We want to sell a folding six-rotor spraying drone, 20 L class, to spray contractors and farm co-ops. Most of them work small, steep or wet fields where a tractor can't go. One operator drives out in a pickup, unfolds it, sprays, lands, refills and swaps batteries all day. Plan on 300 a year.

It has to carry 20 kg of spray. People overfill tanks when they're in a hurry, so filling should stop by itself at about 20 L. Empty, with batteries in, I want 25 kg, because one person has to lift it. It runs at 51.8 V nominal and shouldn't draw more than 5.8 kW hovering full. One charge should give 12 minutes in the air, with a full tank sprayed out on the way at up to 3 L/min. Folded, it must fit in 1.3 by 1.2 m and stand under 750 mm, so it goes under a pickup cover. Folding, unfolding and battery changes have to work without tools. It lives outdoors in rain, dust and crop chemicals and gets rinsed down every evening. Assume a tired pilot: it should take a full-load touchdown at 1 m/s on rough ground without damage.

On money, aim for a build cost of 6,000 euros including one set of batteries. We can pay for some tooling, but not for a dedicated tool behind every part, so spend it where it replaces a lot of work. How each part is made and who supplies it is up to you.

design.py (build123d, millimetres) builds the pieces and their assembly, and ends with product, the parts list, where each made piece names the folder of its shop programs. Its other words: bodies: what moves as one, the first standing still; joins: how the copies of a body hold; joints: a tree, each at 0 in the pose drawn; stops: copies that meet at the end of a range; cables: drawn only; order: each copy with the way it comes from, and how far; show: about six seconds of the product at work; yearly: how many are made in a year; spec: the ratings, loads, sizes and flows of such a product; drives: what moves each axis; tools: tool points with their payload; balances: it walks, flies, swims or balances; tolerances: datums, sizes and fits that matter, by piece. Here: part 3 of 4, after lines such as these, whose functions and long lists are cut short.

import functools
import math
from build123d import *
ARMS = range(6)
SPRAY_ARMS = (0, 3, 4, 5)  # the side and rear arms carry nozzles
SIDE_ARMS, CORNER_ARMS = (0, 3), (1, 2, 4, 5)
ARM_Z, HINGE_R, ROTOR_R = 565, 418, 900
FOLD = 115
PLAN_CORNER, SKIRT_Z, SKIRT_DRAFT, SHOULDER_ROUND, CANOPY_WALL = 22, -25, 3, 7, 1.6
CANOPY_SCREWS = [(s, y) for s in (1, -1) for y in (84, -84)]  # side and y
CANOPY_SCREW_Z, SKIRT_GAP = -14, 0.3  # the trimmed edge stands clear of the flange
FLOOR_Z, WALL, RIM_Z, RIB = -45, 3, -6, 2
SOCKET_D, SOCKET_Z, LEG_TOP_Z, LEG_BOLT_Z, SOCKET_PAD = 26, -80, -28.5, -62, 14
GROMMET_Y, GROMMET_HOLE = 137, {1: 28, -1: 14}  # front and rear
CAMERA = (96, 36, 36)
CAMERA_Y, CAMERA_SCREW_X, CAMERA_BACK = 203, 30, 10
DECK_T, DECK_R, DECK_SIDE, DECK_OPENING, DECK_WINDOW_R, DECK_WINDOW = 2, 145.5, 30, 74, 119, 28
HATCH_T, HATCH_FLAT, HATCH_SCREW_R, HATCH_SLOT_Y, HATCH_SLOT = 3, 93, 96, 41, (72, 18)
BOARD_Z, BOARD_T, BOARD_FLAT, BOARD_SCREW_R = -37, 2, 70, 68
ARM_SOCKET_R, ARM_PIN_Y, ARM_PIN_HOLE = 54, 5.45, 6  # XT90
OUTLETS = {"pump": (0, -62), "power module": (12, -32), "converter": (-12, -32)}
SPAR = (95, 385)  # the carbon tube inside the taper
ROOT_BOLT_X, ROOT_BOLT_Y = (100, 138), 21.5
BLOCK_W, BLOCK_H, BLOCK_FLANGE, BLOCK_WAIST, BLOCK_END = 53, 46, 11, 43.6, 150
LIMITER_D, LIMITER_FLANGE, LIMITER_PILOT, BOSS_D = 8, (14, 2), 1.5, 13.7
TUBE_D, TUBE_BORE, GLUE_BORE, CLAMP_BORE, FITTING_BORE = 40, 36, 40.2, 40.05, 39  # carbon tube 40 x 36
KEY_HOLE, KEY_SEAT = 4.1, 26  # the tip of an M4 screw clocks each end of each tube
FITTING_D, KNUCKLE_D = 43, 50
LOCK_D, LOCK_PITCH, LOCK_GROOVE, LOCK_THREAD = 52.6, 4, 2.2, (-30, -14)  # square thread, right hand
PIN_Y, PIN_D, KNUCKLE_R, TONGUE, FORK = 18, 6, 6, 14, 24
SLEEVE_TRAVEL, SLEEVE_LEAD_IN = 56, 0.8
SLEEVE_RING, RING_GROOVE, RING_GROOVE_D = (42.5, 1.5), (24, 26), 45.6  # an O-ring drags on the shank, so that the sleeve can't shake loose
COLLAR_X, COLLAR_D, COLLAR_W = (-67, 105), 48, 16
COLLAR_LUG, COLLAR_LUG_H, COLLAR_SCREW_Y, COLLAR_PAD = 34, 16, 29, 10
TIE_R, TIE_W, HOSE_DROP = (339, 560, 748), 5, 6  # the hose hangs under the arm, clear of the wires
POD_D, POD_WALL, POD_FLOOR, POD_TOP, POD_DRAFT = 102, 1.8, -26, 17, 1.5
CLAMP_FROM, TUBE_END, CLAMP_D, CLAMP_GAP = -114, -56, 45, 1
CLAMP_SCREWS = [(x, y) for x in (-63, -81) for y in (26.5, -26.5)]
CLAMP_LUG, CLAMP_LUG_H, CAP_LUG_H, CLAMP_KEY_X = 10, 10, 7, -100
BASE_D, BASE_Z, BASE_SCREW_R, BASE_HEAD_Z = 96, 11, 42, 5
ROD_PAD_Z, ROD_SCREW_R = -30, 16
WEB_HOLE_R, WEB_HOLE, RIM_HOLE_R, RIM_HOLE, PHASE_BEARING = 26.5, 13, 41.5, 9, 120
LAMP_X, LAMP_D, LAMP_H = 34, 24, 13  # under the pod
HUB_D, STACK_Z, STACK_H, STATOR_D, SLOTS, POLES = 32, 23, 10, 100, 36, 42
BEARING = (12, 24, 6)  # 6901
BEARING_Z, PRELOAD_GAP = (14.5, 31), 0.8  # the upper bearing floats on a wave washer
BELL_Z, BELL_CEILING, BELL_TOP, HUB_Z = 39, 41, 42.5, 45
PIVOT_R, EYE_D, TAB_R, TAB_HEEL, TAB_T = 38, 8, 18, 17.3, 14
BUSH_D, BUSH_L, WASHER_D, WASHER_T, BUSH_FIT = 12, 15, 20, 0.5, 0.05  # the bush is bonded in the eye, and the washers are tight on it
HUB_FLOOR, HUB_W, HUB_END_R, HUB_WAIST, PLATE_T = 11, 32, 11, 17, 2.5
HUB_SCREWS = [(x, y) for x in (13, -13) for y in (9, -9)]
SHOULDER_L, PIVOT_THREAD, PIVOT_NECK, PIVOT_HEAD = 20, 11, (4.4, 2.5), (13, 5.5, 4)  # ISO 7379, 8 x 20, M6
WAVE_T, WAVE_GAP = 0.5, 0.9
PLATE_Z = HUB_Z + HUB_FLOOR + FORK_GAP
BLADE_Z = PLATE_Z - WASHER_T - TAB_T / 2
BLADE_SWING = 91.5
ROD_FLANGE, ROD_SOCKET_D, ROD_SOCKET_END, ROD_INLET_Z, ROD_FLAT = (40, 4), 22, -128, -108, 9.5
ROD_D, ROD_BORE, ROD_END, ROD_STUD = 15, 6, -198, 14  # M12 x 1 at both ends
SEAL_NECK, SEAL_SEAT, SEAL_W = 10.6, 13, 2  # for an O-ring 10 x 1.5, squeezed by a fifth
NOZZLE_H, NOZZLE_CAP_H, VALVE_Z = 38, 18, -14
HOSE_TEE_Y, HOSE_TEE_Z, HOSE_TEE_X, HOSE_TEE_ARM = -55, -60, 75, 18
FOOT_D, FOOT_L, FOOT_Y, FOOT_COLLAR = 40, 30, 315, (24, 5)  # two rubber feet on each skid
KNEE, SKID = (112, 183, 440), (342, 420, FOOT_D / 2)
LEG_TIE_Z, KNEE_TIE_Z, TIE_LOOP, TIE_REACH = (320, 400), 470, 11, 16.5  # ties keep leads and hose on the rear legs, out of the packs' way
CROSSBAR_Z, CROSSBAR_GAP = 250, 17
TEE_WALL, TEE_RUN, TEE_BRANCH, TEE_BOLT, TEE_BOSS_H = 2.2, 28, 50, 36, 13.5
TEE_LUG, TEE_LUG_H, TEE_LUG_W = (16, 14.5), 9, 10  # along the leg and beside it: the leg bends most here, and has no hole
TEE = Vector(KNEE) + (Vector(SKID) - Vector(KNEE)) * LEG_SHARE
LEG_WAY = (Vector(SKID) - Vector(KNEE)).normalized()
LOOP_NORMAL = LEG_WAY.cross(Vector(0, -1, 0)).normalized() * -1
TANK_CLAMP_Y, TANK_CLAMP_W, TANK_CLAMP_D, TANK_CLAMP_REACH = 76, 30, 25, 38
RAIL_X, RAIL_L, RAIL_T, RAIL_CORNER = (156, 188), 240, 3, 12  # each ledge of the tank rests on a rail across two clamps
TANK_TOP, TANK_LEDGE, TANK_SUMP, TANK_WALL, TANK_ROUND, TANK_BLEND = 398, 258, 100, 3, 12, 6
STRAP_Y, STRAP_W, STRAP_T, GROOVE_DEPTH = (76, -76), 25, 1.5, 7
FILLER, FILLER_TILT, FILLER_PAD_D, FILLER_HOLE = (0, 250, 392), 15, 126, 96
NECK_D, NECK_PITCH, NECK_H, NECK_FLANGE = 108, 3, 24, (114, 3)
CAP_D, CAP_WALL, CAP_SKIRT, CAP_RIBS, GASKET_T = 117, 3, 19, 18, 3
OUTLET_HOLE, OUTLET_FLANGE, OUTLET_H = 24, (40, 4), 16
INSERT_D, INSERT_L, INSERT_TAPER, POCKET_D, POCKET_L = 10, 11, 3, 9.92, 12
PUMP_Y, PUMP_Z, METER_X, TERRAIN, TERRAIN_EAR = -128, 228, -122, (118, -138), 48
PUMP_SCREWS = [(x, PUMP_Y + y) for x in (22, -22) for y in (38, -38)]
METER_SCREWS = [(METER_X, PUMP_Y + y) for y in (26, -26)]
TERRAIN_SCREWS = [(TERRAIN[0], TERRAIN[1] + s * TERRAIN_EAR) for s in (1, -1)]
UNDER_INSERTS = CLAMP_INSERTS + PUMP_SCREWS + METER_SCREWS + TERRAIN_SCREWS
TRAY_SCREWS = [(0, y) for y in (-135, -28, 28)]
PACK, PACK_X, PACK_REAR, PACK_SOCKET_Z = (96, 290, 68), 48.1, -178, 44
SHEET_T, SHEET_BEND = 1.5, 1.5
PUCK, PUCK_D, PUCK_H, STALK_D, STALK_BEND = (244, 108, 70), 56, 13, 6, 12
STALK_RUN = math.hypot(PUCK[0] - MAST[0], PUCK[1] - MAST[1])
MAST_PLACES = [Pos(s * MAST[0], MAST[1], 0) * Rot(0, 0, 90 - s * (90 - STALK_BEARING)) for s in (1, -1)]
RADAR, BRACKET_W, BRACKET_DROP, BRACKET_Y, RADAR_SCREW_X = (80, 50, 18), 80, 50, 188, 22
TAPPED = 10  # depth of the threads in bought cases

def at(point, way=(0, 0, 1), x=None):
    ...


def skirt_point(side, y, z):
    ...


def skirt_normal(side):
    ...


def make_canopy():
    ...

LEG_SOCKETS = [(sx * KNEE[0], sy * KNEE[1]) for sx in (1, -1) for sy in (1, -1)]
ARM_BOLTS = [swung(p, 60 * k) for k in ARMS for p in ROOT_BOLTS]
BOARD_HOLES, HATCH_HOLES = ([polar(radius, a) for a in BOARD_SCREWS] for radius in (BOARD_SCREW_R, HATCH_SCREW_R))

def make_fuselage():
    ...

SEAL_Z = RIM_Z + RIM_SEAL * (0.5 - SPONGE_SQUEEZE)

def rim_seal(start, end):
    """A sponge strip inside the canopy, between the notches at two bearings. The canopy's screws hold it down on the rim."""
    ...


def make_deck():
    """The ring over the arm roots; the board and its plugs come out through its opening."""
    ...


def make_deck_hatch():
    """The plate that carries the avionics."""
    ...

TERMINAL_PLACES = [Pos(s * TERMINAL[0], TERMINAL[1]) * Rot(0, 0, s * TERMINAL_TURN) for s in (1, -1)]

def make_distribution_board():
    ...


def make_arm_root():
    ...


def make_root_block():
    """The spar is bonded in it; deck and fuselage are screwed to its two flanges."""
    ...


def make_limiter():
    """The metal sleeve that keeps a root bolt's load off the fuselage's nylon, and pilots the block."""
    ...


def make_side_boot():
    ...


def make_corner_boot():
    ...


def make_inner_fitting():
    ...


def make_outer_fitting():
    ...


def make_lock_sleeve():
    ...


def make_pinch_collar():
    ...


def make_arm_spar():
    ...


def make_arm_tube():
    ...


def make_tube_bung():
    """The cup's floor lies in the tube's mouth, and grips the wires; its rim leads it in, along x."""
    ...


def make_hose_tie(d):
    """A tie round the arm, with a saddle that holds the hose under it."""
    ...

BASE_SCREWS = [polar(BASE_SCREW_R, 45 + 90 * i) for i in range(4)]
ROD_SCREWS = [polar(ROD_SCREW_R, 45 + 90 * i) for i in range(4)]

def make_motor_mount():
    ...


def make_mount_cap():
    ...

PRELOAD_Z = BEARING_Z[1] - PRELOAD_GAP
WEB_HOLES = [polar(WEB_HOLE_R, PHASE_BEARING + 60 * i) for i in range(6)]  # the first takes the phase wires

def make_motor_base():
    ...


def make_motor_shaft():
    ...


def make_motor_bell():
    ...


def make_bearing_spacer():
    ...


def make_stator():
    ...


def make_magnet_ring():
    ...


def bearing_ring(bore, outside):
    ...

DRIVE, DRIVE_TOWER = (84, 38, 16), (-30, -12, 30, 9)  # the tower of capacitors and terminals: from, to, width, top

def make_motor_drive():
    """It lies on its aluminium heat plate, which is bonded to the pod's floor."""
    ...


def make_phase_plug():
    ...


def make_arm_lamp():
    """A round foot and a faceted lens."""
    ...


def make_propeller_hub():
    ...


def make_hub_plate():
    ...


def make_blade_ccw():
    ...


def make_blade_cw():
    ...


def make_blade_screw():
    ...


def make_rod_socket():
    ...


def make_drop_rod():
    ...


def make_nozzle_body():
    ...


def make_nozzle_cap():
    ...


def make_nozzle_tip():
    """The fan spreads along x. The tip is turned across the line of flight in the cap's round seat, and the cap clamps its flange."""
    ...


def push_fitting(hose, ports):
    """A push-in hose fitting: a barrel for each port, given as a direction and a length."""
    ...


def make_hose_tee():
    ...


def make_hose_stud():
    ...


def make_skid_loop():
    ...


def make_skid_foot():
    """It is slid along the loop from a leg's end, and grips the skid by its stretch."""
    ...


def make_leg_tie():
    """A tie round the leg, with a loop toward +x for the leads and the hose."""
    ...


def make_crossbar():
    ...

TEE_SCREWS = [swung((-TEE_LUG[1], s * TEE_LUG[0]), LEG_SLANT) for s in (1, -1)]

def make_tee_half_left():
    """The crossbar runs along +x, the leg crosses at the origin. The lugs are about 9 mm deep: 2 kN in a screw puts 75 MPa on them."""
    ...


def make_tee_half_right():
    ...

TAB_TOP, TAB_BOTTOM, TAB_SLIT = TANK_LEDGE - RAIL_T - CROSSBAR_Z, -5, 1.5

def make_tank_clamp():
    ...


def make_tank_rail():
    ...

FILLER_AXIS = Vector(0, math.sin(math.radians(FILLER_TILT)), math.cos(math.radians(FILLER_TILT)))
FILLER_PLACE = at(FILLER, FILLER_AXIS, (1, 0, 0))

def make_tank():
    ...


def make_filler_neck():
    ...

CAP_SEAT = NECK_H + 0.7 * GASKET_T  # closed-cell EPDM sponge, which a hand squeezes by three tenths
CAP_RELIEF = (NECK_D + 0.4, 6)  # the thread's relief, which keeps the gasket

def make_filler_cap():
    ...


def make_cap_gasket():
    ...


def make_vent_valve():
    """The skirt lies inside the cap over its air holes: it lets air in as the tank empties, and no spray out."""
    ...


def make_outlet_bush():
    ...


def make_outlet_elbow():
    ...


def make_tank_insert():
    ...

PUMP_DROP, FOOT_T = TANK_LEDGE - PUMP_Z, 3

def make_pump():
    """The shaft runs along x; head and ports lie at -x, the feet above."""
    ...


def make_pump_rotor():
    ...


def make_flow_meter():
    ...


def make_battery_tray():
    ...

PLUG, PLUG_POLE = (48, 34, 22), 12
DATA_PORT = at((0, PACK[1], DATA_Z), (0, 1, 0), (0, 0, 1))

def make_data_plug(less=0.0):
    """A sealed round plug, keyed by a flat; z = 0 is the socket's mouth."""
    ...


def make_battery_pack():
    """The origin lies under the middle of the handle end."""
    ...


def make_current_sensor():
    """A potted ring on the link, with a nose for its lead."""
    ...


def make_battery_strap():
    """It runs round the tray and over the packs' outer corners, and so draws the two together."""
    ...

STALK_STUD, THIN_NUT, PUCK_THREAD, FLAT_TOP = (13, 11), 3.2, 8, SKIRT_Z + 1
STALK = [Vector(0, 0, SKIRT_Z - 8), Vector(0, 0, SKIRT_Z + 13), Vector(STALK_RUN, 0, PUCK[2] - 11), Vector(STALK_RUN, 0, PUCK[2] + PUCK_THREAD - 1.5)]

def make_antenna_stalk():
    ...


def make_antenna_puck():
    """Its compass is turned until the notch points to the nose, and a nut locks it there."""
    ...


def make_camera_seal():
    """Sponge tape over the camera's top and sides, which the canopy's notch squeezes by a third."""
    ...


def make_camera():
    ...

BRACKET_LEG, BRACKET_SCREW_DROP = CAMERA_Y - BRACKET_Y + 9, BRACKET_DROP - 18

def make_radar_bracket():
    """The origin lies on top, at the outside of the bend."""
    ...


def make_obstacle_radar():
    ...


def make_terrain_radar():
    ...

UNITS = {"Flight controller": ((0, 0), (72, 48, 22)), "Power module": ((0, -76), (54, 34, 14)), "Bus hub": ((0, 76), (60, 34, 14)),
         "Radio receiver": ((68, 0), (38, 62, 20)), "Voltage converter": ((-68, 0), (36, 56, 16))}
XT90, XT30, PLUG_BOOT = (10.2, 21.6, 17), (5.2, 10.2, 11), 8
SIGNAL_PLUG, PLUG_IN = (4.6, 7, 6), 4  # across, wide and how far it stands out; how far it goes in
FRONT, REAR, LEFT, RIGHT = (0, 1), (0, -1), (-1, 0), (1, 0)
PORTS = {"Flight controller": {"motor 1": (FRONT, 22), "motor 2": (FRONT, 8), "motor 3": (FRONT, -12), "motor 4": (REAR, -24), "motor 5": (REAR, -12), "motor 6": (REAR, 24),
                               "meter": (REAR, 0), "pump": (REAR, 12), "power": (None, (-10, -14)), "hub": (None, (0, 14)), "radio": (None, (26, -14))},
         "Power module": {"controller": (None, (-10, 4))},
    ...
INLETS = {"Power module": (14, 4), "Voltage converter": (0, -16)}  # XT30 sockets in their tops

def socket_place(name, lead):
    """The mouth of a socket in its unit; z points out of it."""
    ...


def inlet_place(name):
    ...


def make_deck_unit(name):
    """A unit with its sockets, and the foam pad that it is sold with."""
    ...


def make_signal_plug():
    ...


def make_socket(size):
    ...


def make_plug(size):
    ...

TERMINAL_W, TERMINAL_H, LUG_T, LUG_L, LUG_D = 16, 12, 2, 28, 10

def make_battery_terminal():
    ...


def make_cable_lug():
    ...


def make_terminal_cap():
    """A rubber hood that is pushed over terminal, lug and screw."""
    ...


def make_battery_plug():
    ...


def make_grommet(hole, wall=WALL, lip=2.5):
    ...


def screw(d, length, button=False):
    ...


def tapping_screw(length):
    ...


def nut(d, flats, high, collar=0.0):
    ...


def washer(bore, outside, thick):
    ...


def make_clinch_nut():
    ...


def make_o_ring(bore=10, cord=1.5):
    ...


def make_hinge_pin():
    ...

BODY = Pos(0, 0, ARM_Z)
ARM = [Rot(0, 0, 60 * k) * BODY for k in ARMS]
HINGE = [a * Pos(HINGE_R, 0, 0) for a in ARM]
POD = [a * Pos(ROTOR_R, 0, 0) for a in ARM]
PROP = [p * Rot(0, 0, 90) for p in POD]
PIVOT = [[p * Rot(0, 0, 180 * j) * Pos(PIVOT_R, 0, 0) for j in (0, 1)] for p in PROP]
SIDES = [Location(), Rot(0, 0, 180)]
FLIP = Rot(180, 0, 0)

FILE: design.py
DECK_TOP, BOARD_TOP = BLOCK_H / 2 + DECK_T, BOARD_Z + BOARD_T
HATCH_TOP = DECK_TOP + HATCH_T
LOOP_DOWN = Vector(LEG_WAY.X, 0, LEG_WAY.Z).normalized()
TEES = [side * at((TEE.X, s * TEE.Y, TEE.Z), Vector(0, -s, 0).cross(LOOP_DOWN), (0, -s, 0)) for side in SIDES for s in (1, -1)]
CLAMPS = [side * Pos(TEE.X, y, CROSSBAR_Z) for side in SIDES for y in (TANK_CLAMP_Y, -TANK_CLAMP_Y)]
LEG_BOLTS = [BODY * at((x, y, LEG_BOLT_Z), (x, 0, 0)) for x, y in LEG_SOCKETS]
MASTS = [BODY * place for place in MAST_PLACES]
TERMINALS = [BODY * Pos(0, 0, BOARD_TOP) * place for place in TERMINAL_PLACES]
PACKS = [Pos(s * PACK_X, PACK_REAR, TANK_TOP + SHEET_T) for s in (1, -1)]
PLUG_Y, PLUG_Z = PACK_REAR + PACK[1] - 10, TANK_TOP + SHEET_T + PACK_SOCKET_Z
BRACKET = BODY * Pos(0, BRACKET_Y, SKIRT_Z - WALL)
PUMP, ELBOW = Pos(0, PUMP_Y, PUMP_Z), Pos(0, 0, TANK_SUMP - OUTLET_H)
COUPLER, COUPLER_SLOPE, COUPLER_ARM = Vector(-84, 0, -70), 38, 18
COUPLER_WAY = Vector(math.cos(math.radians(COUPLER_SLOPE)), 0, -math.sin(math.radians(COUPLER_SLOPE)))
LINK_Y = PLUG_Y + PLUG[1] + 34
UNIT_PLACES = {name: Pos(*place, HATCH_TOP) for name, (place, _) in UNITS.items()}
SIGNAL_PLUGS = {(name, lead): UNIT_PLACES[name] * socket_place(name, lead) for name in PORTS for lead in PORTS[name]}
SEAL_SIDES = [BODY * Pos(0, 0, SEAL_Z) * Rot(0, turn, 0) for turn in (0, 180)]
FEET = [side * at((SKID[0], y, SKID[2]), (0, 1, 0), (0, 0, 1)) for side in SIDES for y in (FOOT_Y, -FOOT_Y)]
LEG_INSIDE = LEG_WAY.cross(LOOP_NORMAL)  # square to the leg, toward the loop's middle


def leg_ties(side):
    """The ties on a rear leg, from the lowest up; z runs along the leg."""
    def rear(v):
        return Vector(side * v.X, -v.Y, v.Z)
    slanted = [at(rear(Vector(KNEE) + LEG_WAY * ((z - KNEE[2]) / LEG_WAY.Z)), -rear(LEG_WAY), rear(LEG_INSIDE)) for z in LEG_TIE_Z]
    return [*slanted, at(rear(Vector(KNEE[0], KNEE[1], KNEE_TIE_Z)), (0, 0, 1), (side, 1, 0))]


def spot(place, x=0.0, y=0.0, z=0.0):
    return (place * Pos(x, y, z)).position


def heading(place, x, y, z):
    return [round(v, 4) for v in spot(place, x, y, z) - place.position]


def copies(piece, count, group=0):
    """The names of a run of copies: the group-th run of that many."""
    return [f"{piece}-{group * count + i + 1}" for i in range(count)]


if __name__ == "__main__":
    root, root_block, spar, limiter, side_boot, corner_boot = make_arm_root(), make_root_block(), make_arm_spar(), make_limiter(), make_side_boot(), make_corner_boot()
    inner, outer, sleeve, collar, pin, tube = make_inner_fitting(), make_outer_fitting(), make_lock_sleeve(), make_pinch_collar(), make_hinge_pin(), make_arm_tube()
    mount, mount_cap, drive, base, stator = make_motor_mount(), make_mount_cap(), make_motor_drive(), make_motor_base(), make_stator()
    shaft, spacer, bell, magnets = make_motor_shaft(), make_bearing_spacer(), make_motor_bell(), make_magnet_ring()
    phase_grommet, phase_plug, lamp = make_grommet(WEB_HOLE, POD_TOP - BEARING_Z[0], 1.5), make_phase_plug(), make_arm_lamp()
    inner_ring, outer_ring, preload = bearing_ring(BEARING[0], 15.8), bearing_ring(16.2, BEARING[1]), washer(19, BEARING[1] - 0.3, PRELOAD_GAP)
    hub, hub_plate, blade_ccw, blade_cw, blade_screw = make_propeller_hub(), make_hub_plate(), make_blade_ccw(), make_blade_cw(), make_blade_screw()
    rod_socket, drop_rod, nozzle, nozzle_cap, nozzle_tip, stud = make_rod_socket(), make_drop_rod(), make_nozzle_body(), make_nozzle_cap(), make_nozzle_tip(), make_hose_stud()
    coupler = push_fitting(6, [((1, 0, 0), COUPLER_ARM), ((-1, 0, 0), COUPLER_ARM)])
    hose_tee, fitting_tie, tube_tie = make_hose_tee(), make_hose_tie(FITTING_D), make_hose_tie(TUBE_D)
    loop, crossbar, tee_left, tee_right, tank_clamp, insert = make_skid_loop(), make_crossbar(), make_tee_half_left(), make_tee_half_right(), make_tank_clamp(), make_tank_insert()
    pack, strap, battery_plug, stalk, puck = make_battery_pack(), make_battery_strap(), make_battery_plug(), make_antenna_stalk(), make_antenna_puck()
    xt90, xt90_plug, xt30, xt30_plug = make_socket(XT90), make_plug(XT90), make_socket(XT30), make_plug(XT30)
    terminal, lug, terminal_cap = make_battery_terminal(), make_cable_lug(), make_terminal_cap()
    m3x10, m4x12, m4x16, m4x25, m4x35, m5x20, m5x35 = (screw(*size) for size in ((3, 10), (4, 12), (4, 16), (4, 25), (4, 35), (5, 20), (5, 35)))
    key_screw, m4_button, m5_button, m8_button, tapping = screw(4, 8, True), screw(4, 10, True), screw(5, 10, True), screw(8, 12, True), tapping_screw(9.5)
    m4_nut, m6_nut, clinch_nut, o_ring, sleeve_ring = nut(4, 7, 3.2, 1.8), nut(6, 10, THIN_NUT), make_clinch_nut(), make_o_ring(), make_o_ring(*SLEEVE_RING)
    bush, thrust_washer = washer(EYE_D + 0.05, BUSH_D, BUSH_L), washer(BUSH_D - BUSH_FIT, WASHER_D, WASHER_T)
    shaft_washer, wave_m8, wave_spring = washer(5.3, 15, 1.2), washer(8.4, 16, WAVE_T), washer(8.4, 16, WAVE_GAP)  # wave washers are drawn flat
    bung, foot, leg_tie, rail, signal_plug, data_plug = make_tube_bung(), make_skid_foot(), make_leg_tie(), make_tank_rail(), make_signal_plug(), make_data_plug()
    nose_seal, front_seal, rear_seal, tail_seal = rim_seal(60, 90), rim_seal(0, 60), rim_seal(-60, 0), rim_seal(-120, -60)
    on_deck = {name: BODY * place * make_deck_unit(name) for name, place in UNIT_PLACES.items()}
    assembly = Compound(children=[
        BODY * make_fuselage(),  # Fuselage-1
        BODY * make_canopy(),  # Canopy-1
        *[place * nose_seal for place in SEAL_SIDES],  # Nose rim seal
        *[place * front_seal for place in SEAL_SIDES],  # Front rim seal
        *[place * rear_seal for place in SEAL_SIDES],  # Rear rim seal
        SEAL_SIDES[0] * tail_seal,  # Tail rim seal-1

        *[BODY * at(skirt_point(s, y, CANOPY_SCREW_Z), skirt_normal(s)) * tapping for s, y in CANOPY_SCREWS],  # Canopy screw
        BODY * Pos(0, 0, BLOCK_H / 2) * make_deck(),  # Deck-1
        *[BODY * Pos(*p, BLOCK_H / 2) * FLIP * clinch_nut for p in HATCH_HOLES],  # Deck nut
        BODY * Pos(0, 0, DECK_TOP) * make_deck_hatch(),  # Deck hatch-1
        *[BODY * Pos(*p, HATCH_TOP) * m4_button for p in HATCH_HOLES],  # Hatch screw
        *[BODY * Pos(*p, DECK_TOP) * m5_button for p in ARM_BOLTS],  # Deck screw
        *[BODY * Pos(*p, FLOOR_Z) * limiter for p in ARM_BOLTS],  # Compression limiter
        *[BODY * Pos(*p, FLOOR_Z - LIMITER_FLANGE[1]) * FLIP * m5x35 for p in ARM_BOLTS],  # Root bolt
        BODY * Pos(0, GROMMET_Y, FLOOR_Z) * make_grommet(GROMMET_HOLE[1]),  # Grommet-1
        BODY * Pos(0, -GROMMET_Y, FLOOR_Z) * make_grommet(GROMMET_HOLE[-1]),  # Rear grommet-1
        BODY * Pos(0, 0, BOARD_Z) * make_distribution_board(),  # Distribution board-1
        *[BODY * Pos(*p, BOARD_TOP) * tapping for p in BOARD_HOLES],  # Board screw
        *[a * Pos(ARM_SOCKET_R, 0, BOARD_TOP) * xt90 for a in ARM],  # Arm socket
        *[a * Pos(ARM_SOCKET_R, 0, BOARD_TOP) * xt90_plug for a in ARM],  # Arm plug
        *[BODY * Pos(*p, BOARD_TOP) * Rot(0, 0, 90) * xt30 for p in OUTLETS.values()],  # Outlet socket
        *[BODY * Pos(*p, BOARD_TOP) * Rot(0, 0, 90) * xt30_plug for p in OUTLETS.values()],  # Outlet plug
        *[t * terminal for t in TERMINALS],  # Battery terminal
        *[t * Pos(0, 0, TERMINAL_H) * lug for t in TERMINALS],  # Cable lug
        *[t * Pos(0, 0, TERMINAL_H + LUG_T) * wave_m8 for t in TERMINALS],  # Terminal washer
        *[t * Pos(0, 0, TERMINAL_H + LUG_T + WAVE_T) * m8_button for t in TERMINALS],  # Terminal screw
        *[t * terminal_cap for t in TERMINALS],  # Terminal cap
        on_deck["Flight controller"],  # Flight controller-1
        on_deck["Power module"],  # Power module-1
        on_deck["Bus hub"],  # Bus hub-1
        on_deck["Radio receiver"],  # Radio receiver-1
        on_deck["Voltage converter"],  # Voltage converter-1
        *[BODY * place * signal_plug for place in SIGNAL_PLUGS.values()],  # Signal plug
        *[BODY * UNIT_PLACES[name] * inlet_place(name) * xt30_plug for name in INLETS],  # Inlet plug
        BODY * Pos(0, CAMERA_Y, SKIRT_Z) * make_camera(),  # Camera-1
        BODY * Pos(0, CAMERA_Y - CAMERA[1] / 2 - CAMERA_BACK, SKIRT_Z) * make_camera_seal(),  # Camera seal-1
        BRACKET * make_radar_bracket(),  # Radar bracket-1
        *[BRACKET * Pos(s * CAMERA_SCREW_X, CAMERA_Y - BRACKET_Y, -SHEET_T) * FLIP * m4_button for s in (1, -1)],  # Camera screw
        BRACKET * at((0, SHEET_T, -BRACKET_SCREW_DROP), (0, 1, 0), (1, 0, 0)) * make_obstacle_radar(),  # Obstacle radar-1
        *[BRACKET * at((s * RADAR_SCREW_X, 0, -BRACKET_SCREW_DROP), (0, -1, 0)) * m4_button for s in (1, -1)],  # Radar screw
        *[m * stalk for m in MASTS],  # Antenna stalk
        *[Pos(m.position) * Pos(0, 0, z) * m6_nut for m in MASTS for z in (SKIRT_Z, SKIRT_Z - WALL - THIN_NUT)],  # Stalk nut
        *[Pos(spot(m, STALK_RUN, 0, PUCK[2] - THIN_NUT)) * m6_nut for m in MASTS],  # Puck nut
        *[Pos(spot(m, STALK_RUN, 0, PUCK[2])) * puck for m in MASTS],  # Antenna puck
        *[a * root_block for a in ARM],  # Root block
        *[a * spar for a in ARM],  # Arm spar
        *[a * at((ROOT_BOLT_X[1], -BLOCK_W / 2, 0), (0, -1, 0)) * key_screw for a in ARM],  # Spar key
        *[a * root for a in ARM],  # Arm root
        *[ARM[k] * side_boot for k in SIDE_ARMS],  # Side boot
        *[ARM[k] * corner_boot for k in CORNER_ARMS],  # Corner boot
        *[h * inner for h in HINGE],  # Inner fitting
        *[h * outer for h in HINGE],  # Outer fitting
        *[h * Pos(0, PIN_Y, -FORK / 2) * pin for h in HINGE],  # Hinge pin
        *[h * sleeve for h in HINGE],  # Lock sleeve
        *[h * at((sum(RING_GROOVE) / 2, 0, 0), (1, 0, 0)) * sleeve_ring for h in HINGE],  # Sleeve ring
        *[h * Pos(x, 0, 0) * collar for h in HINGE for x in COLLAR_X],  # Pinch collar
        *[h * Pos(x, COLLAR_SCREW_Y, COLLAR_LUG_H / 2) * m4x16 for h in HINGE for x in COLLAR_X],  # Collar screw
        *[h * at((x, -KEY_SEAT, 0), (0, -1, 0)) * key_screw for h in HINGE for x in COLLAR_X],  # Collar key
        *[a * tube for a in ARM],  # Arm tube
        *[a * end * bung for a in ARM for end in (Pos(SPAR[0], 0, 0), Pos(ROTOR_R + TUBE_END, 0, 0) * SIDES[1])],  # Tube bung
        *[ARM[k] * Pos(TIE_R[0], 0, 0) * fitting_tie for k in SPRAY_ARMS],  # Fitting tie
        *[ARM[k] * Pos(x, 0, 0) * tube_tie for k in SPRAY_ARMS for x in TIE_R[1:]],  # Tube tie
        *[p * mount for p in POD],  # Motor mount
        *[p * mount_cap for p in POD],  # Mount cap
        *[p * Pos(*s, CLAMP_GAP + CAP_LUG_H) * m4x16 for p in POD for s in CLAMP_SCREWS],  # Mount screw
        *[p * Pos(CLAMP_KEY_X, 0, -KEY_SEAT) * FLIP * key_screw for p in POD],  # Mount key
        *[p * drive for p in POD],  # Motor drive
        *[p * Pos(DRIVE_TOWER[1], 0, 0) * phase_plug for p in POD],  # Phase plug
        *[p * Pos(LAMP_X, 0, POD_FLOOR) * FLIP * lamp for p in POD],  # Arm lamp
        *[p * base for p in POD],  # Motor base
        *[p * Pos(*s, BASE_HEAD_Z) * FLIP * m4x12 for p in POD for s in BASE_SCREWS],  # Motor screw
        *[p * Pos(*WEB_HOLES[0], BEARING_Z[0]) * phase_grommet for p in POD],  # Motor grommet
        *[p * stator for p in POD],  # Motor stator
        *[p * Pos(0, 0, z) * outer_ring for p in POD for z in BEARING_Z],  # Bearing outer ring
        *[p * Pos(0, 0, z) * inner_ring for p in POD for z in BEARING_Z],  # Bearing inner ring
        *[p * Pos(0, 0, PRELOAD_Z) * preload for p in POD],  # Preload washer
        *[p * shaft for p in POD],  # Motor shaft
        *[p * Pos(0, 0, BEARING_Z[0] + BEARING[2]) * spacer for p in POD],  # Bearing spacer
        *[p * Pos(0, 0, BEARING_Z[0] - 1.2) * shaft_washer for p in POD],  # Shaft washer
        *[p * Pos(0, 0, BEARING_Z[0] - 1.2) * FLIP * m5_button for p in POD],  # Shaft screw
        *[p * bell for p in PROP],  # Motor bell
        *[p * magnets for p in POD],  # Motor rotor
        *[p * Pos(0, 0, HUB_Z) * hub for p in PROP],  # Propeller hub
        *[p * Pos(0, 0, PLATE_Z) * hub_plate for p in PROP],  # Hub plate
        *[p * Pos(*s, PLATE_Z + PLATE_T) * m4x35 for p in PROP for s in HUB_SCREWS],  # Hub screw
        *[p * Pos(0, 0, BLADE_Z) * blade_ccw for pair in PIVOT[::2] for p in pair],  # Propeller blade CCW
        *[p * Pos(0, 0, BLADE_Z) * blade_cw for pair in PIVOT[1::2] for p in pair],  # Propeller blade CW
        *[p * Pos(0, 0, HUB_Z + HUB_FLOOR) * wave_spring for pair in PIVOT for p in pair],  # Wave washer
        *[p * Pos(0, 0, BLADE_Z - BUSH_L / 2) * bush for pair in PIVOT for p in pair],  # Blade bush
        *[p * Pos(0, 0, z) * thrust_washer for pair in PIVOT for p in pair for z in (HUB_Z + HUB_FLOOR + WAVE_GAP, PLATE_Z - WASHER_T)],  # Friction washer
        *[p * Pos(0, 0, PLATE_Z + PLATE_T) * blade_screw for pair in PIVOT for p in pair],  # Pivot screw
        *[POD[k] * rod_socket for k in SPRAY_ARMS],  # Rod socket
        *[POD[k] * Pos(*s, ROD_PAD_Z - ROD_FLANGE[1]) * FLIP * m3x10 for k in SPRAY_ARMS for s in ROD_SCREWS],  # Rod screw
        *[POD[k] * drop_rod for k in SPRAY_ARMS],  # Drop rod
        *[POD[k] * Pos(0, 0, z) * o_ring for k in SPRAY_ARMS for z in (ROD_SOCKET_END + SEAL_W / 2, ROD_END - SEAL_W / 2)],  # Rod seal
        *[POD[k] * Pos(0, 0, ROD_END) * nozzle for k in SPRAY_ARMS],  # Nozzle body
        *[POD[k] * Pos(0, 0, ROD_END - NOZZLE_H) * nozzle_cap for k in SPRAY_ARMS],  # Nozzle cap
        *[Pos(spot(POD[k], z=ROD_END - NOZZLE_H)) * nozzle_tip for k in SPRAY_ARMS],  # Nozzle tip
        *[POD[k] * at((-ROD_FLAT, 0, ROD_INLET_Z), (-1, 0, 0)) * stud for k in SPRAY_ARMS],  # Hose stud
        *[POD[k] * Pos(COUPLER) * Rot(0, COUPLER_SLOPE, 0) * coupler for k in SPRAY_ARMS],  # Hose coupler
        *[BODY * Pos(x, HOSE_TEE_Y, HOSE_TEE_Z) * hose_tee for x in (0, HOSE_TEE_X, -HOSE_TEE_X)],  # Hose tee
        *[side * loop for side in SIDES],  # Skid loop
        *[place * foot for place in FEET],  # Skid foot
        *[place * leg_tie for s in (1, -1) for place in leg_ties(s)],  # Leg tie
        *[b * Pos(0, 0, SOCKET_PAD) * m4x35 for b in LEG_BOLTS],  # Leg bolt
        *[b * Pos(0, 0, -SOCKET_PAD) * FLIP * m4_nut for b in LEG_BOLTS],  # Leg nut
        *[side * at(Vector(TEE.X, 0, TEE.Z), LOOP_NORMAL, LOOP_DOWN) * crossbar for side in SIDES],  # Crossbar
        *[t * tee_left for t in TEES],  # Tee half left
        *[t * FLIP * tee_right for t in TEES],  # Tee half right
        *[t * Pos(TEE_BOLT, 0, TEE_BOSS_H) * m4x35 for t in TEES],  # Tee bolt
        *[t * Pos(*p, TEE_LUG_H) * m4x25 for t in TEES for p in TEE_SCREWS],  # Tee screw
        *[t * Pos(p) * FLIP * m4_nut for t in TEES for p in [(TEE_BOLT, 0, -TEE_BOSS_H), *((x, y, -TEE_LUG_H) for x, y in TEE_SCREWS)]],  # Tee nut
        *[c * tank_clamp for c in CLAMPS],  # Tank clamp
        *[c * Pos(-TANK_CLAMP_REACH, 0, TAB_BOTTOM) * FLIP * m5x20 for c in CLAMPS],  # Tank screw
        *[side * Pos(0, 0, TANK_LEDGE - RAIL_T) * rail for side in SIDES],  # Tank rail
        Location() * make_tank(),  # Tank-1
        *[Pos(*p, TANK_LEDGE) * FLIP * insert for p in UNDER_INSERTS],  # Tank insert
        *[Pos(*p, TANK_TOP) * insert for p in TRAY_SCREWS],  # Tank insert
        FILLER_PLACE * make_filler_neck(),  # Filler neck-1
        FILLER_PLACE * make_filler_cap(),  # Filler cap-1
        FILLER_PLACE * Pos(0, 0, CAP_SEAT - GASKET_T) * make_cap_gasket(),  # Cap gasket-1
        FILLER_PLACE * Pos(0, 0, CAP_SEAT) * make_vent_valve(),  # Vent valve-1
        Pos(0, 0, TANK_SUMP) * make_outlet_bush(),  # Outlet bush-1
        ELBOW * make_outlet_elbow(),  # Strainer elbow-1
        PUMP * make_pump(),  # Pump-1
        PUMP * make_pump_rotor(),  # Pump rotor-1
        Pos(METER_X, PUMP_Y, PUMP_Z) * make_flow_meter(),  # Flow meter-1
        Pos(*TERRAIN, TANK_LEDGE) * Rot(0, 0, 90) * FLIP * make_terrain_radar(),  # Terrain radar-1
        *[Pos(*p, TANK_LEDGE - FOOT_T) * FLIP * m5_button for p in PUMP_SCREWS + METER_SCREWS + TERRAIN_SCREWS],  # Fitting screw
        Pos(0, 0, TANK_TOP) * make_battery_tray(),  # Battery tray-1
        *[Pos(*p, TANK_TOP + SHEET_T) * m5_button for p in TRAY_SCREWS],  # Tray screw
        *[p * pack for p in PACKS],  # Battery pack
        *[Pos(0, y, TANK_TOP) * strap for y in STRAP_Y],  # Battery strap
        *[Pos(s * PACK_X, PLUG_Y, PLUG_Z) * battery_plug for s in (1, -1)],  # Battery plug
        *[p * DATA_PORT * data_plug for p in PACKS],  # Battery data plug
        Pos(0, LINK_Y, PLUG_Z) * make_current_sensor(),  # Current sensor-1
    ])


# ---------------------------------------------------------------- the product
def made(folder, material, finish, **more):
    return {"folder": folder, "material": material, "finish": finish, **more}


def bought(name, finish=None, grams=None, **more):
    return {"bought": name, **({"finish": finish} if finish else {}), **({"grams": grams} if grams else {}), **more}


def thread(male, d, pitch, start, end):
    return {"male": male, "d": d, "pitch": pitch, "from": list(start), "to": list(end)}


ALU, CAST_ALU, NYLON_GF, LAMINATE = "aluminium 6061-T6", "aluminium A380", "PA6-GF30", "phenolic laminate"
NOZZLE = "flat-fan spray nozzle 110-02 with 0.7 bar anti-drip valve and round-seat quarter-turn cap"
BLACK, ANODISED, PAINTED, DARK_STEEL = "#242426 plastic", "#1f1f21 anodised", "#1f1f21 paint", "blackened steel"
pieces = {
    "Fuselage": made("fuselage", NYLON_GF, BLACK),
    "Canopy": made("canopy", "ASA", "#161618 plastic"),
    "Deck": made("deck", ALU, ANODISED),
    "Deck hatch": made("deck_hatch", LAMINATE, "#1c1c1e plastic"),
    "Distribution board": made("distribution_board", "FR4", "green plastic"),
    "Radar bracket": made("radar_bracket", "aluminium 5052-H32", ANODISED),
    "Antenna stalk": made("antenna_stalk", "stainless steel 304", DARK_STEEL, threads=[
        thread(True, STALK_D, 1, STALK[0], STALK[0] + Vector(0, 0, STALK_STUD[0])), thread(True, STALK_D, 1, STALK[-1], STALK[-1] - Vector(0, 0, STALK_STUD[1]))]),
    "Arm root": made("arm_root", "ASA", "#2a2a2c plastic"),
    "Root block": made("root_block", ALU, ANODISED),
    "Side boot": made("side_boot", "rubber EPDM", "black rubber"),
    "Corner boot": made("corner_boot", "rubber EPDM", "black rubber"),
    "Tube bung": made("tube_bung", "rubber EPDM", "black rubber"),
    "Inner fitting": made("inner_fitting", ALU, ANODISED),
    "Outer fitting": made("outer_fitting", ALU, ANODISED),
    "Lock sleeve": made("lock_sleeve", ALU, ANODISED),
    "Pinch collar": made("pinch_collar", ALU, ANODISED),
    "Motor mount": made("motor_mount", CAST_ALU, PAINTED),
    "Mount cap": made("mount_cap", CAST_ALU, PAINTED),
    "Motor base": made("motor_base", ALU, ANODISED),
    "Motor shaft": made("motor_shaft", "stainless steel 303", "stainless steel"),
    "Bearing spacer": made("bearing_spacer", ALU, "aluminium"),
    "Motor bell": made("motor_bell", ALU, ANODISED),
    "Propeller hub": made("propeller_hub", ALU, ANODISED),
    "Hub plate": made("hub_plate", ALU, ANODISED),
    "Propeller blade CCW": made("blade_ccw", NYLON_GF, "#28282a plastic"),
    "Propeller blade CW": made("blade_cw", NYLON_GF, "#28282a plastic"),
    "Rod socket": made("rod_socket", ALU, ANODISED, threads=[thread(False, 12, 1, (0, 0, ROD_SOCKET_END + SEAL_W), (0, 0, ROD_SOCKET_END + ROD_STUD + 2))]),
    "Drop rod": made("drop_rod", ALU, ANODISED, threads=[thread(True, 12, 1, (0, 0, z + s * SEAL_W), (0, 0, z + s * ROD_STUD)) for z, s in ((ROD_SOCKET_END, 1), (ROD_END, -1))]),
    "Skid loop": made("skid_loop", ALU, ANODISED),
    "Skid foot": made("skid_foot", "rubber EPDM", "black rubber"),
    "Crossbar": made("crossbar", ALU, ANODISED),
    "Tee half left": made("tee_half_left", CAST_ALU, PAINTED),
    "Tee half right": made("tee_half_right", CAST_ALU, PAINTED),
    "Tank rail": made("tank_rail", ALU, ANODISED),
    "Tank clamp": made("tank_clamp", "aluminium 6063-T6", ANODISED),
    "Tank": made("tank", "HDPE", "#e4e4e2 plastic"),
    "Filler neck": made("filler_neck", "HDPE", "#e4e4e2 plastic", threads=[thread(True, NECK_D, NECK_PITCH, (0, 0, NECK_FLANGE[1] + 6), (0, 0, NECK_H))]),
    "Filler cap": made("filler_cap", "PP", "#161618 plastic", threads=[thread(False, NECK_D, NECK_PITCH, (0, 0, CAP_SEAT - CAP_SKIRT), (0, 0, CAP_SEAT - CAP_RELIEF[1]))]),
    "Cap gasket": made("cap_gasket", "foam", "black rubber"),
    "Outlet bush": made("outlet_bush", "HDPE", "#e4e4e2 plastic"),
    "Battery tray": made("battery_tray", "aluminium 5052-H32", ANODISED),
    "Arm tube": bought("carbon fibre tube 40 x 36, 3K roll-wrapped, cut to 368 and drilled", "#2a2a2c plastic", 136, material="carbon fibre"),
    "Arm spar": bought("carbon fibre tube 40 x 36, 3K roll-wrapped, cut to 290 and drilled", "#2a2a2c plastic", 107, material="carbon fibre"),
    "Compression limiter": bought("headed knurled compression limiter for M5, 8 x 23.5, aluminium", "aluminium", 2.4, material=ALU),
    "Motor stator": bought("frameless brushless outrunner motor 10010, 100 rpm/V, 36 slots, 42 poles, 52 V, sensorless", "copper", 330),
    "Motor rotor": bought("frameless brushless outrunner motor 10010, 100 rpm/V, 36 slots, 42 poles, 52 V, sensorless", ANODISED, 150),
    "Motor drive": bought("potted field-oriented motor controller (ESC) 14S, 50 A steady and 120 A peak, with lamp output and motor socket", "#3a3a3e plastic", 125),
    "Phase plug": bought("MT60 three-pole cable plug, 60 A, 80 A for seconds", "#e8b010 plastic", 4),
    "Arm lamp": bought("LED navigation lamp 5 V 1 W, sealed, on an adhesive foot", "clear", 5, material="PC"),
    "Preload washer": bought("bearing preload wave washer 19 x 23.7 x 0.25, free height 1.6, 25 N at 0.8", "stainless steel", 0.3, material="stainless spring steel 301"),
    "Bearing outer ring": bought("BEARING 6901"),
    "Bearing inner ring": bought("BEARING 6901"),
    "Shaft washer": bought("ISO 7093 M5 large washer, stainless", "stainless steel", 1.5),
    "Hinge pin": bought("ISO 8734 6 x 24 dowel pin, hardened stainless", "stainless steel", 5, material="stainless steel 420"),
    "Blade bush": bought("plain bush 8 x 12 x 15, bronze", "bronze", 8.2, material="phosphor bronze"),
    "Friction washer": bought("thrust washer 12 x 20 x 0.5, acetal", "black plastic", 0.15, material="acetal (POM)"),
    "Wave washer": bought("wave spring washer 8.4 x 16 x 0.3, free height 1.8, 40 N at 0.9", "stainless steel", 0.4, material="stainless spring steel 301"),
    "Terminal washer": bought("DIN137 M8", "stainless steel", material="stainless spring steel 301"),
    "Deck nut": bought("CLINCH M4", "stainless steel", material="stainless steel 303"),
    "Rod seal": bought("ORING 10x1.5", "black rubber", material="rubber FKM"),
    "Sleeve ring": bought("ORING 42.5x1.5", "black rubber", material="rubber NBR"),
    "Pivot screw": bought("ISO 7379 shoulder screw 8 x 20, M6, stainless, thread lock", DARK_STEEL, 15.5, material="stainless steel 304",
                          threads=[thread(True, 6, 1, (0, 0, -SHOULDER_L - PIVOT_NECK[1]), (0, 0, -SHOULDER_L - PIVOT_THREAD))]),
    "Nozzle body": bought(NOZZLE, BLACK, 26, material="PP", threads=[thread(False, 12, 1, (0, 0, -SEAL_W), (0, 0, -ROD_STUD - 1))]),
    "Nozzle cap": bought(NOZZLE, "#e02020 plastic", 6, material="PP"),
    "Nozzle tip": bought(NOZZLE, "#e02020 plastic", 2, material="acetal (POM)"),
    "Hose stud": bought("push-in stud 6 mm, M6, sealed", BLACK, 5, threads=[thread(True, 6, 1, (0, 0, 0), (0, 0, -4))]),
    "Hose coupler": bought("push-in straight coupler 6 mm", BLACK, 5, material="acetal (POM)"),
    # the reducers in the outer tees are not drawn
    "Hose tee": bought("push-in tee 8 mm with 6 mm reducers, on an adhesive foot", BLACK, 10, material="PA6"),
    "Strainer elbow": bought("push-in elbow 12 mm, M16 x 1.5, sealed, with 50-mesh strainer", BLACK, 22, material="PP", threads=[thread(True, 16, 1.5, (0, 0, 0), (0, 0, 12))]),
    "Vent valve": bought("umbrella vent valve for a 6 mm hole", "black rubber", 1, material="rubber EPDM"),
    # the insert's barbs and knurl stand 0.2 proud and are not drawn
    "Tank insert": bought("tapered knurled heat-set insert M5, 10 x 11, brass", "brass", 4.7, material="brass C360", threads=[thread(False, 5, 0.8, (0, 0, 0), (0, 0, -INSERT_L))]),
    "Pump": bought("diaphragm pump on a brushless motor, 52 V 60 W, 3.5 L/min, 5 bar, with its controller", BLACK, 290),
    "Pump rotor": bought("diaphragm pump on a brushless motor, 52 V 60 W, 3.5 L/min, 5 bar, with its controller", ANODISED, 70),
    "Flow meter": bought("turbine flow meter 0.3 to 6 L/min, 5 V", BLACK, 40),
    "Terrain radar": bought("millimetre-wave terrain radar 12 V 2 W, CAN", BLACK, 85),
    "Obstacle radar": bought("millimetre-wave obstacle radar 12 V 2 W, CAN", BLACK, 85, threads=[thread(False, 4, 0.7, (s * RADAR_SCREW_X, 0, 0), (s * RADAR_SCREW_X, 0, TAPPED)) for s in (1, -1)]),
    "Camera": bought("nose camera with two lamps, 12 V 6 W", "#2e2e30 plastic", 80, threads=[thread(False, 4, 0.7, (s * CAMERA_SCREW_X, 0, 0), (s * CAMERA_SCREW_X, 0, TAPPED)) for s in (1, -1)]),
    "Antenna puck": bought("GNSS antenna with compass, 12 V, CAN", "#e8e8e8 plastic", 35, threads=[thread(False, STALK_D, 1, (0, 0, 0), (0, 0, STALK_STUD[1]))]),
    "Flight controller": bought("agricultural flight controller 5 V with gyroscopes and barometer, on foam tape", "#38383c plastic", 85),
    "Power module": bought("power module 14S to 5 V 3 A, on foam tape", BLACK, 40),
    "Bus hub": bought("CAN bus hub 12 V, on foam tape", BLACK, 35),
    "Radio receiver": bought("radio and video link 12 V 5 W with fan, on foam tape", BLACK, 55),
    "Voltage converter": bought("DC converter 14S to 12 V 5 A, on foam tape", BLACK, 45),
    "Battery pack": bought("smart lithium polymer flight battery 7S 25.9 V 22 Ah (570 Wh) 25C in a hard case, with charge protection and thermistor; "
                           "no cut-out on discharge but a main fuse 300 A, 500 A for 10 s, that breaks a dead short of two packs in series; "
                           "cell voltages and temperature on isolated CAN", "#1a1a1c plastic", 3620),
    "Battery data plug": bought("sealed keyed four-pole data plug, 8 mm, push-pull", "black plastic", 3),
    "Current sensor": bought("potted Hall ring current sensor 500 A, 12 V, CAN", BLACK, 12),
    "Signal plug": bought("keyed latching four-pole signal plug, 1.25 mm pitch", "#e8e8e0 plastic", 0.2, material="PA6"),
    "Inlet plug": bought("XT30 cable plug 15 A", "#e8b010 plastic", 1),
    **{f"{where} rim seal": bought(f"self-adhesive closed-cell EPDM sponge strip 5 x 5, cut for the {where.lower()}", "black rubber", material="foam") for where in ("Nose", "Front", "Rear", "Tail")},
    "Camera seal": bought("self-adhesive closed-cell EPDM sponge tape 10 x 1.5", "black rubber", material="foam"),
    "Battery strap": bought("webbing strap 25 mm with cam buckle", "black fabric", 30, material="fabric"),
    "Battery plug": bought("QS12 anti-spark plug 250 A, 500 A for 10 s", "black plastic", 60),
    "Battery terminal": bought("solder terminal M8, 36 pins, 350 A, 500 A for 10 s", "brass", 24, threads=[thread(False, 8, 1.25, (0, 0, 0), (0, 0, TERMINAL_H))]),
    "Cable lug": bought("crimp ring lug 25 mm2, M8, with heat-shrunk barrel", "copper", 11, material="copper"),
    "Terminal cap": bought("push-on rubber hood for a 16 mm terminal", "black rubber", 3, material="rubber EPDM"),
    "Arm socket": bought("XT90 board socket 90 A", "#e8b010 plastic", 7),
    "Arm plug": bought("XT90 cable plug 90 A", "#e8b010 plastic", 7),
    "Outlet socket": bought("XT30 board socket 15 A", "#e8b010 plastic", 1),
    "Outlet plug": bought("XT30 cable plug 15 A", "#e8b010 plastic", 1),
    "Grommet": bought("rubber grommet for a 28 mm hole", "black rubber", 2, material="rubber EPDM"),
    "Rear grommet": bought("rubber grommet for a 14 mm hole", "black rubber", 1, material="rubber EPDM"),
    "Motor grommet": bought("rubber grommet for a 13 mm hole", "black rubber", 0.5, material="rubber EPDM"),
    "Fitting tie": bought("cable tie 5 mm with a saddle for 6 mm hose, drawn up to 43", BLACK, 1.5, material="PA6"),
    "Tube tie": bought("cable tie 5 mm with a saddle for 6 mm hose, drawn up to 40", BLACK, 1.5, material="PA6"),
    "Leg tie": bought("cable tie 5 mm with a loop for leads, drawn up to 20", BLACK, 1, material="PA6"),
    # screws are black stainless steel; those in tapped metal are set with medium thread lock, but for the terminals', which have wave washers
    **{name: bought(size, DARK_STEEL, material="stainless steel 304") for name, size in {
        "Canopy screw": "TAPPING 2.9x9.5", "Board screw": "TAPPING 2.9x9.5", "Root bolt": "ISO4762 M5x35", "Deck screw": "ISO7380 M5x10", "Terminal screw": "ISO7380 M8x12",
        "Spar key": "ISO7380 M4x8", "Collar key": "ISO7380 M4x8", "Mount key": "ISO7380 M4x8", "Puck nut": "ISO4035 M6", "Tee screw": "ISO4762 M4x25",
        "Camera screw": "ISO7380 M4x10", "Radar screw": "ISO7380 M4x10", "Stalk nut": "ISO4035 M6", "Collar screw": "ISO4762 M4x16", "Mount screw": "ISO4762 M4x16",
        "Motor screw": "ISO4762 M4x12", "Shaft screw": "ISO7380 M5x10", "Hub screw": "ISO4762 M4x35", "Rod screw": "ISO4762 M3x10", "Leg bolt": "ISO4762 M4x35",
        "Leg nut": "ISO10511 M4", "Tee bolt": "ISO4762 M4x35", "Tee nut": "ISO10511 M4", "Tank screw": "ISO4762 M5x20", "Fitting screw": "ISO7380 M5x10",
        "Tray screw": "ISO7380 M5x10", "Hatch screw": "ISO7380 M4x10"}.items()},
}

UP, DOWN = [0, 0, 1], [0, 0, -1]
bodies, joins, joints, stops, drives = {"frame": ["Fuselage-1"]}, [], [], [], []
SLEEVE_TURNS = 360 * SLEEVE_TRAVEL / LOCK_PITCH


def blade_name(k, j):
    return f"Propeller blade {'CW' if k % 2 else 'CCW'}-{k // 2 * 2 + j + 1}"


def boot_name(k):
    return f"Side boot-{SIDE_ARMS.index(k) + 1}" if k in SIDE_ARMS else f"Corner boot-{CORNER_ARMS.index(k) + 1}"


def packed(k):
    """An arm made ready to fold: sleeve run back, both blades laid along the tube."""
    return {f"lock {k + 1}": SLEEVE_TURNS, f"blade {k + 1}a": 90, f"blade {k + 1}b": -90}

for k in ARMS:
    n = k + 1
    inner_collar, outer_collar = copies("Pinch collar", 2, k)
    bodies[f"arm {n}"] = [f"{p}-{n}" for p in ("Outer fitting", "Arm tube", "Motor mount", "Mount cap", "Mount key", "Motor drive", "Phase plug", "Arm lamp",
                                               "Motor base", "Motor grommet", "Motor stator", "Preload washer")] + [
        outer_collar, f"Tube bung-{2 * n}", f"Collar screw-{2 * n}", f"Collar key-{2 * n}", *copies("Mount screw", 4, k), *copies("Motor screw", 4, k), *copies("Bearing outer ring", 2, k)]
    bodies[f"sleeve {n}"] = [f"Lock sleeve-{n}", f"Sleeve ring-{n}"]
    bodies[f"rotor {n}"] = [f"{p}-{n}" for p in ("Motor shaft", "Bearing spacer", "Shaft washer", "Shaft screw", "Motor bell", "Motor rotor", "Propeller hub", "Hub plate")] + [
        *copies("Bearing inner ring", 2, k), *copies("Hub screw", 4, k), *copies("Pivot screw", 2, k), *copies("Wave washer", 2, k)]
    if k in SPRAY_ARMS:  # the coupler only hangs between its two hoses
        i = SPRAY_ARMS.index(k)
        bodies[f"arm {n}"] += [f"{p}-{i + 1}" for p in ("Rod socket", "Drop rod", "Nozzle body", "Nozzle cap", "Nozzle tip", "Hose stud", "Hose coupler")] + [
            *copies("Rod screw", 4, i), *copies("Rod seal", 2, i), *copies("Tube tie", 2, i)]
        joins += [[f"Fitting tie-{i + 1}", f"Inner fitting-{n}", "tie"], *[[tie, f"Arm tube-{n}", "tie"] for tie in copies("Tube tie", 2, i)]]
    joins += [[f"Arm spar-{n}", f"Root block-{n}", "glue"], [f"Arm root-{n}", f"Arm spar-{n}", "glue"], [boot_name(k), f"Arm root-{n}", "press"],
              [f"Inner fitting-{n}", f"Arm spar-{n}", "clamp"], [f"Outer fitting-{n}", f"Arm tube-{n}", "clamp"],
              [inner_collar, f"Inner fitting-{n}", "clamp"], [outer_collar, f"Outer fitting-{n}", "clamp"], [f"Hinge pin-{n}", f"Inner fitting-{n}", "glue"],
              [f"Tube bung-{2 * n - 1}", f"Arm spar-{n}", "press"], [f"Tube bung-{2 * n}", f"Arm tube-{n}", "press"],
              [f"Motor drive-{n}", f"Motor mount-{n}", "glue"], [f"Phase plug-{n}", f"Motor drive-{n}", "press"], [f"Arm lamp-{n}", f"Motor mount-{n}", "glue"],
              [f"Motor grommet-{n}", f"Motor base-{n}", "snap"], [f"Motor stator-{n}", f"Motor base-{n}", "glue"],
              [f"Motor rotor-{n}", f"Motor bell-{n}", "glue"], [f"Motor shaft-{n}", f"Motor bell-{n}", "press"], [f"Bearing outer ring-{2 * n - 1}", f"Motor base-{n}", "press"],
              [f"Arm socket-{n}", "Distribution board-1", "solder"], [f"Arm plug-{n}", f"Arm socket-{n}", "press"]]
    # An arm folds into the room that the next ones have left. Folded, it has no catch and is strapped for the road.
    ahead = {f"fold {(k + step) % 6 + 1}": angle for step, angle in ((1, 90), (2, 60))}
    joints += [{"name": f"fold {n}", "type": "hinge", "on": "frame", "moves": f"arm {n}", "at": list(spot(HINGE[k], 0, PIN_Y)), "axis": UP, "range": [0, FOLD],
                "after": {**{name: value for j in ARMS for name, value in packed(j).items()}, **ahead}},
               {"name": f"lock {n}", "type": "screw", "on": f"arm {n}", "moves": f"sleeve {n}", "at": list(spot(HINGE[k])), "axis": heading(ARM[k], 1, 0, 0),
                "pitch": LOCK_PITCH, "range": [0, SLEEVE_TURNS], "comes_out": True, "holds_by": [f"Sleeve ring-{n}", f"Outer fitting-{n}"]},
               {"name": f"rotor {n}", "type": "hinge", "on": f"arm {n}", "moves": f"rotor {n}", "at": list(spot(POD[k], z=STACK_Z)), "axis": DOWN if k % 2 else UP}]
    stops += [{"joint": f"fold {n}", "at": angle, "between": [f"Outer fitting-{n}", f"Inner fitting-{n}"]} for angle in (0, FOLD)]
    drives.append({"joint": f"rotor {n}", "by": [f"Motor stator-{n}", f"Motor rotor-{n}"], "rated": 3.4, "peak": 7, "speed": 30600})
    for j, letter in enumerate("ab"):
        name = f"blade {n}{letter}"
        bush, washers = f"Blade bush-{2 * k + j + 1}", copies("Friction washer", 2, 2 * k + j)
        bodies[name] = [blade_name(k, j), bush, *washers]
        joins += [[bush, blade_name(k, j), "glue"], *([bush, piece, "press"] for piece in washers)]
        joints.append({"name": name, "type": "hinge", "on": f"rotor {n}", "moves": name, "at": list(spot(PIVOT[k][j], z=BLADE_Z)), "axis": UP, "range": [-BLADE_SWING, BLADE_SWING],
                       "holds_by": [washers[1], f"Hub plate-{n}"]})  # the wave washer presses the blade up against the plate
        stops += [{"joint": name, "at": s * BLADE_SWING, "between": [blade_name(k, j), f"Propeller hub-{n}"]} for s in (1, -1)]

bodies["cap"], bodies["pump rotor"] = ["Filler cap-1", "Cap gasket-1", "Vent valve-1"], ["Pump rotor-1"]
joints += [{"name": "cap", "type": "screw", "on": "frame", "moves": "cap", "at": list(FILLER), "axis": list(FILLER_AXIS), "pitch": NECK_PITCH, "range": [0, 2160], "comes_out": True},
           {"name": "pump", "type": "hinge", "on": "frame", "moves": "pump rotor", "at": list(spot(PUMP)), "axis": [1, 0, 0]}]
drives.append({"joint": "pump", "by": ["Pump-1", "Pump rotor-1"], "rated": 0.15, "peak": 0.3, "speed": 18000})
INSERTS = copies("Tank insert", len(UNDER_INSERTS) + len(TRAY_SCREWS))
RIM_SEALS = [*copies("Nose rim seal", 2), *copies("Front rim seal", 2), *copies("Rear rim seal", 2), "Tail rim seal-1"]
PLUG_NAMES = dict(zip(SIGNAL_PLUGS, copies("Signal plug", len(SIGNAL_PLUGS))))
joins += [*[[f"{name}-1", "Deck hatch-1", "glue"] for name in UNITS], *[[name, "Deck-1", "press"] for name in copies("Deck nut", 4)],
          *[[name, "Distribution board-1", "solder"] for name in copies("Outlet socket", 3) + copies("Battery terminal", 2)],
          *[[f"Outlet plug-{i}", f"Outlet socket-{i}", "press"] for i in (1, 2, 3)], *[[f"Battery plug-{i}", f"Battery pack-{i}", "press"] for i in (1, 2)],
          *[[name, "Fuselage-1", "press"] for name in copies("Compression limiter", 24)], *[[f"Terminal cap-{i}", f"Battery terminal-{i}", "press"] for i in (1, 2)],
          *[[name, "Fuselage-1", "snap"] for name in ("Grommet-1", "Rear grommet-1")], *[[f"Tank clamp-{i + 1}", f"Crossbar-{i // 2 + 1}", "clamp"] for i in range(4)],
          *[[name, "Battery tray-1", "tie"] for name in copies("Battery strap", 2)], *[[name, "Fuselage-1", "glue"] for name in copies("Hose tee", 3)],
          *[[name, "Tank-1", "weld"] for name in ("Filler neck-1", "Outlet bush-1")],  # spin welds
          *[[name, "Tank-1", "press"] for name in INSERTS], *[[name, "Canopy-1", "glue"] for name in RIM_SEALS], ["Camera seal-1", "Camera-1", "glue"],
          *[[name, f"{unit}-1", "press"] for (unit, _), name in PLUG_NAMES.items()], *[[name, f"{unit}-1", "press"] for unit, name in zip(INLETS, copies("Inlet plug", 2))],
          *[[f"Battery data plug-{i}", f"Battery pack-{i}", "press"] for i in (1, 2)],
          *[[name, f"Skid loop-{i + 1}", "press"] for i in (0, 1) for name in copies("Skid foot", 2, i)],
          *[[name, f"Skid loop-{i + 1}", "tie"] for i in (0, 1) for name in copies("Leg tie", 3, i)],
          ["Vent valve-1", "Filler cap-1", "snap"], ["Cap gasket-1", "Filler cap-1", "press"]]


def put(names, way=None, travel=30, **more):
    return {"put": [names] if isinstance(names, str) else list(names), **({"from": list(way), "travel": travel} if way else {}), **more}


def group(name, *steps):
    return {"group": name, "steps": list(steps)}


# wires and hoses are drawn in before the plugs, drives and hatch go on; they have no steps here
order = [put("Fuselage-1"), put(["Grommet-1", "Rear grommet-1"], UP, 10), put(copies("Compression limiter", 24), DOWN, 25)]
for k in ARMS:
    n, out, back, side = k + 1, heading(ARM[k], 1, 0, 0), heading(ARM[k], -1, 0, 0), heading(ARM[k], 0, -1, 0)
    order += [group(f"inner fitting {n}", put(f"Inner fitting-{n}"), put(f"Pinch collar-{2 * n - 1}", back)),
              group(f"sleeve {n}", put(f"Lock sleeve-{n}"), put(f"Sleeve ring-{n}", out, 10)),
              group(f"arm {n}", put(f"Root block-{n}"), put(f"Arm spar-{n}", out, 60), put(f"Spar key-{n}", side, 12), put(f"Arm root-{n}", out, 250), put(boot_name(k), out, 250),
                    put(f"@inner fitting {n}", out, 60), put(f"Collar key-{2 * n - 1}", side, 12), put(f"Collar screw-{2 * n - 1}", UP), put(f"Outer fitting-{n}", out), put(f"Hinge pin-{n}", UP, 40),
                    put(f"@sleeve {n}", path=[heading(ARM[k], 20, 0, 0), heading(ARM[k], 135, 0, 0)], lead=LOCK_PITCH, at=list(spot(HINGE[k]))), put(f"Pinch collar-{2 * n}", out),
                    put(f"Arm tube-{n}", out, 70), put(f"Collar key-{2 * n}", side, 12), put(f"Collar screw-{2 * n}", UP),
                    put(f"Tube bung-{2 * n - 1}", back, 12), put(f"Tube bung-{2 * n}", out, 12)),
              put(f"@arm {n}", UP, 60), put(copies("Root bolt", 4, k), DOWN, 40)]
order += [group("deck", put("Deck-1"), put(copies("Deck nut", 4), DOWN, 10)), put("@deck", UP), put(copies("Deck screw", 24), UP, 15),
          group("board", put("Distribution board-1"), put(copies("Arm socket", 6) + copies("Outlet socket", 3) + copies("Battery terminal", 2), UP, 10)),
          put("@board", UP, 70), put(copies("Board screw", 4), UP), *[put(copies(name, 2), UP) for name in ("Cable lug", "Terminal washer", "Terminal screw", "Terminal cap")],
          put(copies("Arm plug", 6) + copies("Outlet plug", 3), UP), put(copies("Motor mount", 6), DOWN, 50), put(copies("Mount key", 6), DOWN, 12),
          put(copies("Mount cap", 6), UP), put(copies("Mount screw", 24), UP), put(copies("Motor drive", 6), UP, 50), put(copies("Arm lamp", 6), DOWN, 15)]
for k in ARMS:
    n = k + 1
    order += [group(f"bell {n}", put(f"Motor bell-{n}"), put(f"Motor shaft-{n}", UP, 35), put(f"Motor rotor-{n}", DOWN)),  # then balanced, with putty under the vanes and inside the ring's lip
              group(f"motor {n}", put(f"Motor base-{n}"), put(f"Motor grommet-{n}", UP, 10), put([f"Bearing {ring} ring-{2 * n - 1}" for ring in ("outer", "inner")], DOWN, 15), put(f"Bearing spacer-{n}", UP, 20),
                    put(f"Preload washer-{n}", UP, 10), put([f"Bearing {ring} ring-{2 * n}" for ring in ("outer", "inner")], UP, 15), put(f"Motor stator-{n}", UP), put(f"@bell {n}", UP),
                    put(f"Shaft washer-{n}", DOWN, 10), put(f"Shaft screw-{n}", DOWN, 20)),
              put(f"Phase plug-{n}", heading(ARM[k], 1, 0, 0), 8), put(f"@motor {n}", UP)]
order += [put(copies("Motor screw", 24), DOWN, 50), put(copies("Hose tee", 3), DOWN)]
for i in (0, 1):
    order += [group(f"skid {i + 1}", put(f"Skid loop-{i + 1}"), put(copies("Skid foot", 2, i), along=f"Skid loop-{i + 1}")), put(f"@skid {i + 1}", DOWN, 60)]
for i, place in enumerate(LEG_BOLTS):
    order += [put(f"Leg bolt-{i + 1}", heading(place, 0, 0, 1), 40), put(f"Leg nut-{i + 1}", heading(place, 0, 0, -1), 10)]
order += [group("hatch", put("Deck hatch-1"), put([f"{name}-1" for name in UNITS], UP)), put("@hatch", UP), put(copies("Hatch screw", 4), UP), put(copies("Inlet plug", 2), UP, 10)]
for side in (None, FRONT, REAR, LEFT, RIGHT):
    order.append(put([name for (unit, lead), name in PLUG_NAMES.items() if PORTS[unit][lead][0] == side], [*side, 0] if side else UP, PLUG_IN + 1))
order += [group("radar", put("Radar bracket-1")), put("Camera-1", UP), put("Camera seal-1", UP, 40), put("@radar", DOWN), put(copies("Camera screw", 2), DOWN),
          put("Obstacle radar-1", [0, 1, 0]), put(copies("Radar screw", 2), [0, -1, 0], 15)]
order += [group(f"crossbar {i + 1}", put(f"Crossbar-{i + 1}"), put(f"Tank clamp-{2 * i + 1}", heading(side, 0, 1, 0), 210), put(f"Tank clamp-{2 * i + 2}", heading(side, 0, -1, 0), 210))
          for i, side in enumerate(SIDES)]
order += [group("tank", put("Tank-1"), put(INSERTS[:len(UNDER_INSERTS)], DOWN, 16), put(INSERTS[len(UNDER_INSERTS):], UP, 16), put("Filler neck-1", FILLER_AXIS), put("Outlet bush-1", DOWN), put("Strainer elbow-1", DOWN, 60),
                put(["Pump-1", "Pump rotor-1"], DOWN), put(["Flow meter-1", "Terrain radar-1"], DOWN), put(copies("Fitting screw", 8), DOWN, 15),
                put("Battery tray-1", UP), put(copies("Tray screw", 3), UP), put(copies("Tank rail", 2), DOWN), put("@crossbar 1", DOWN), put("@crossbar 2", DOWN), put(copies("Tank screw", 4), DOWN)),
          put("@tank", DOWN, 420)]
for i, place in enumerate(TEES):
    outward, inward = heading(place, 0, 0, 1), heading(place, 0, 0, -1)
    order += [put(f"Tee half left-{i + 1}", outward, 15), put(f"Tee half right-{i + 1}", inward, 15), put([f"Tee bolt-{i + 1}", *copies("Tee screw", 2, i)], outward, 36),
              put(copies("Tee nut", 3, i), inward, 10)]
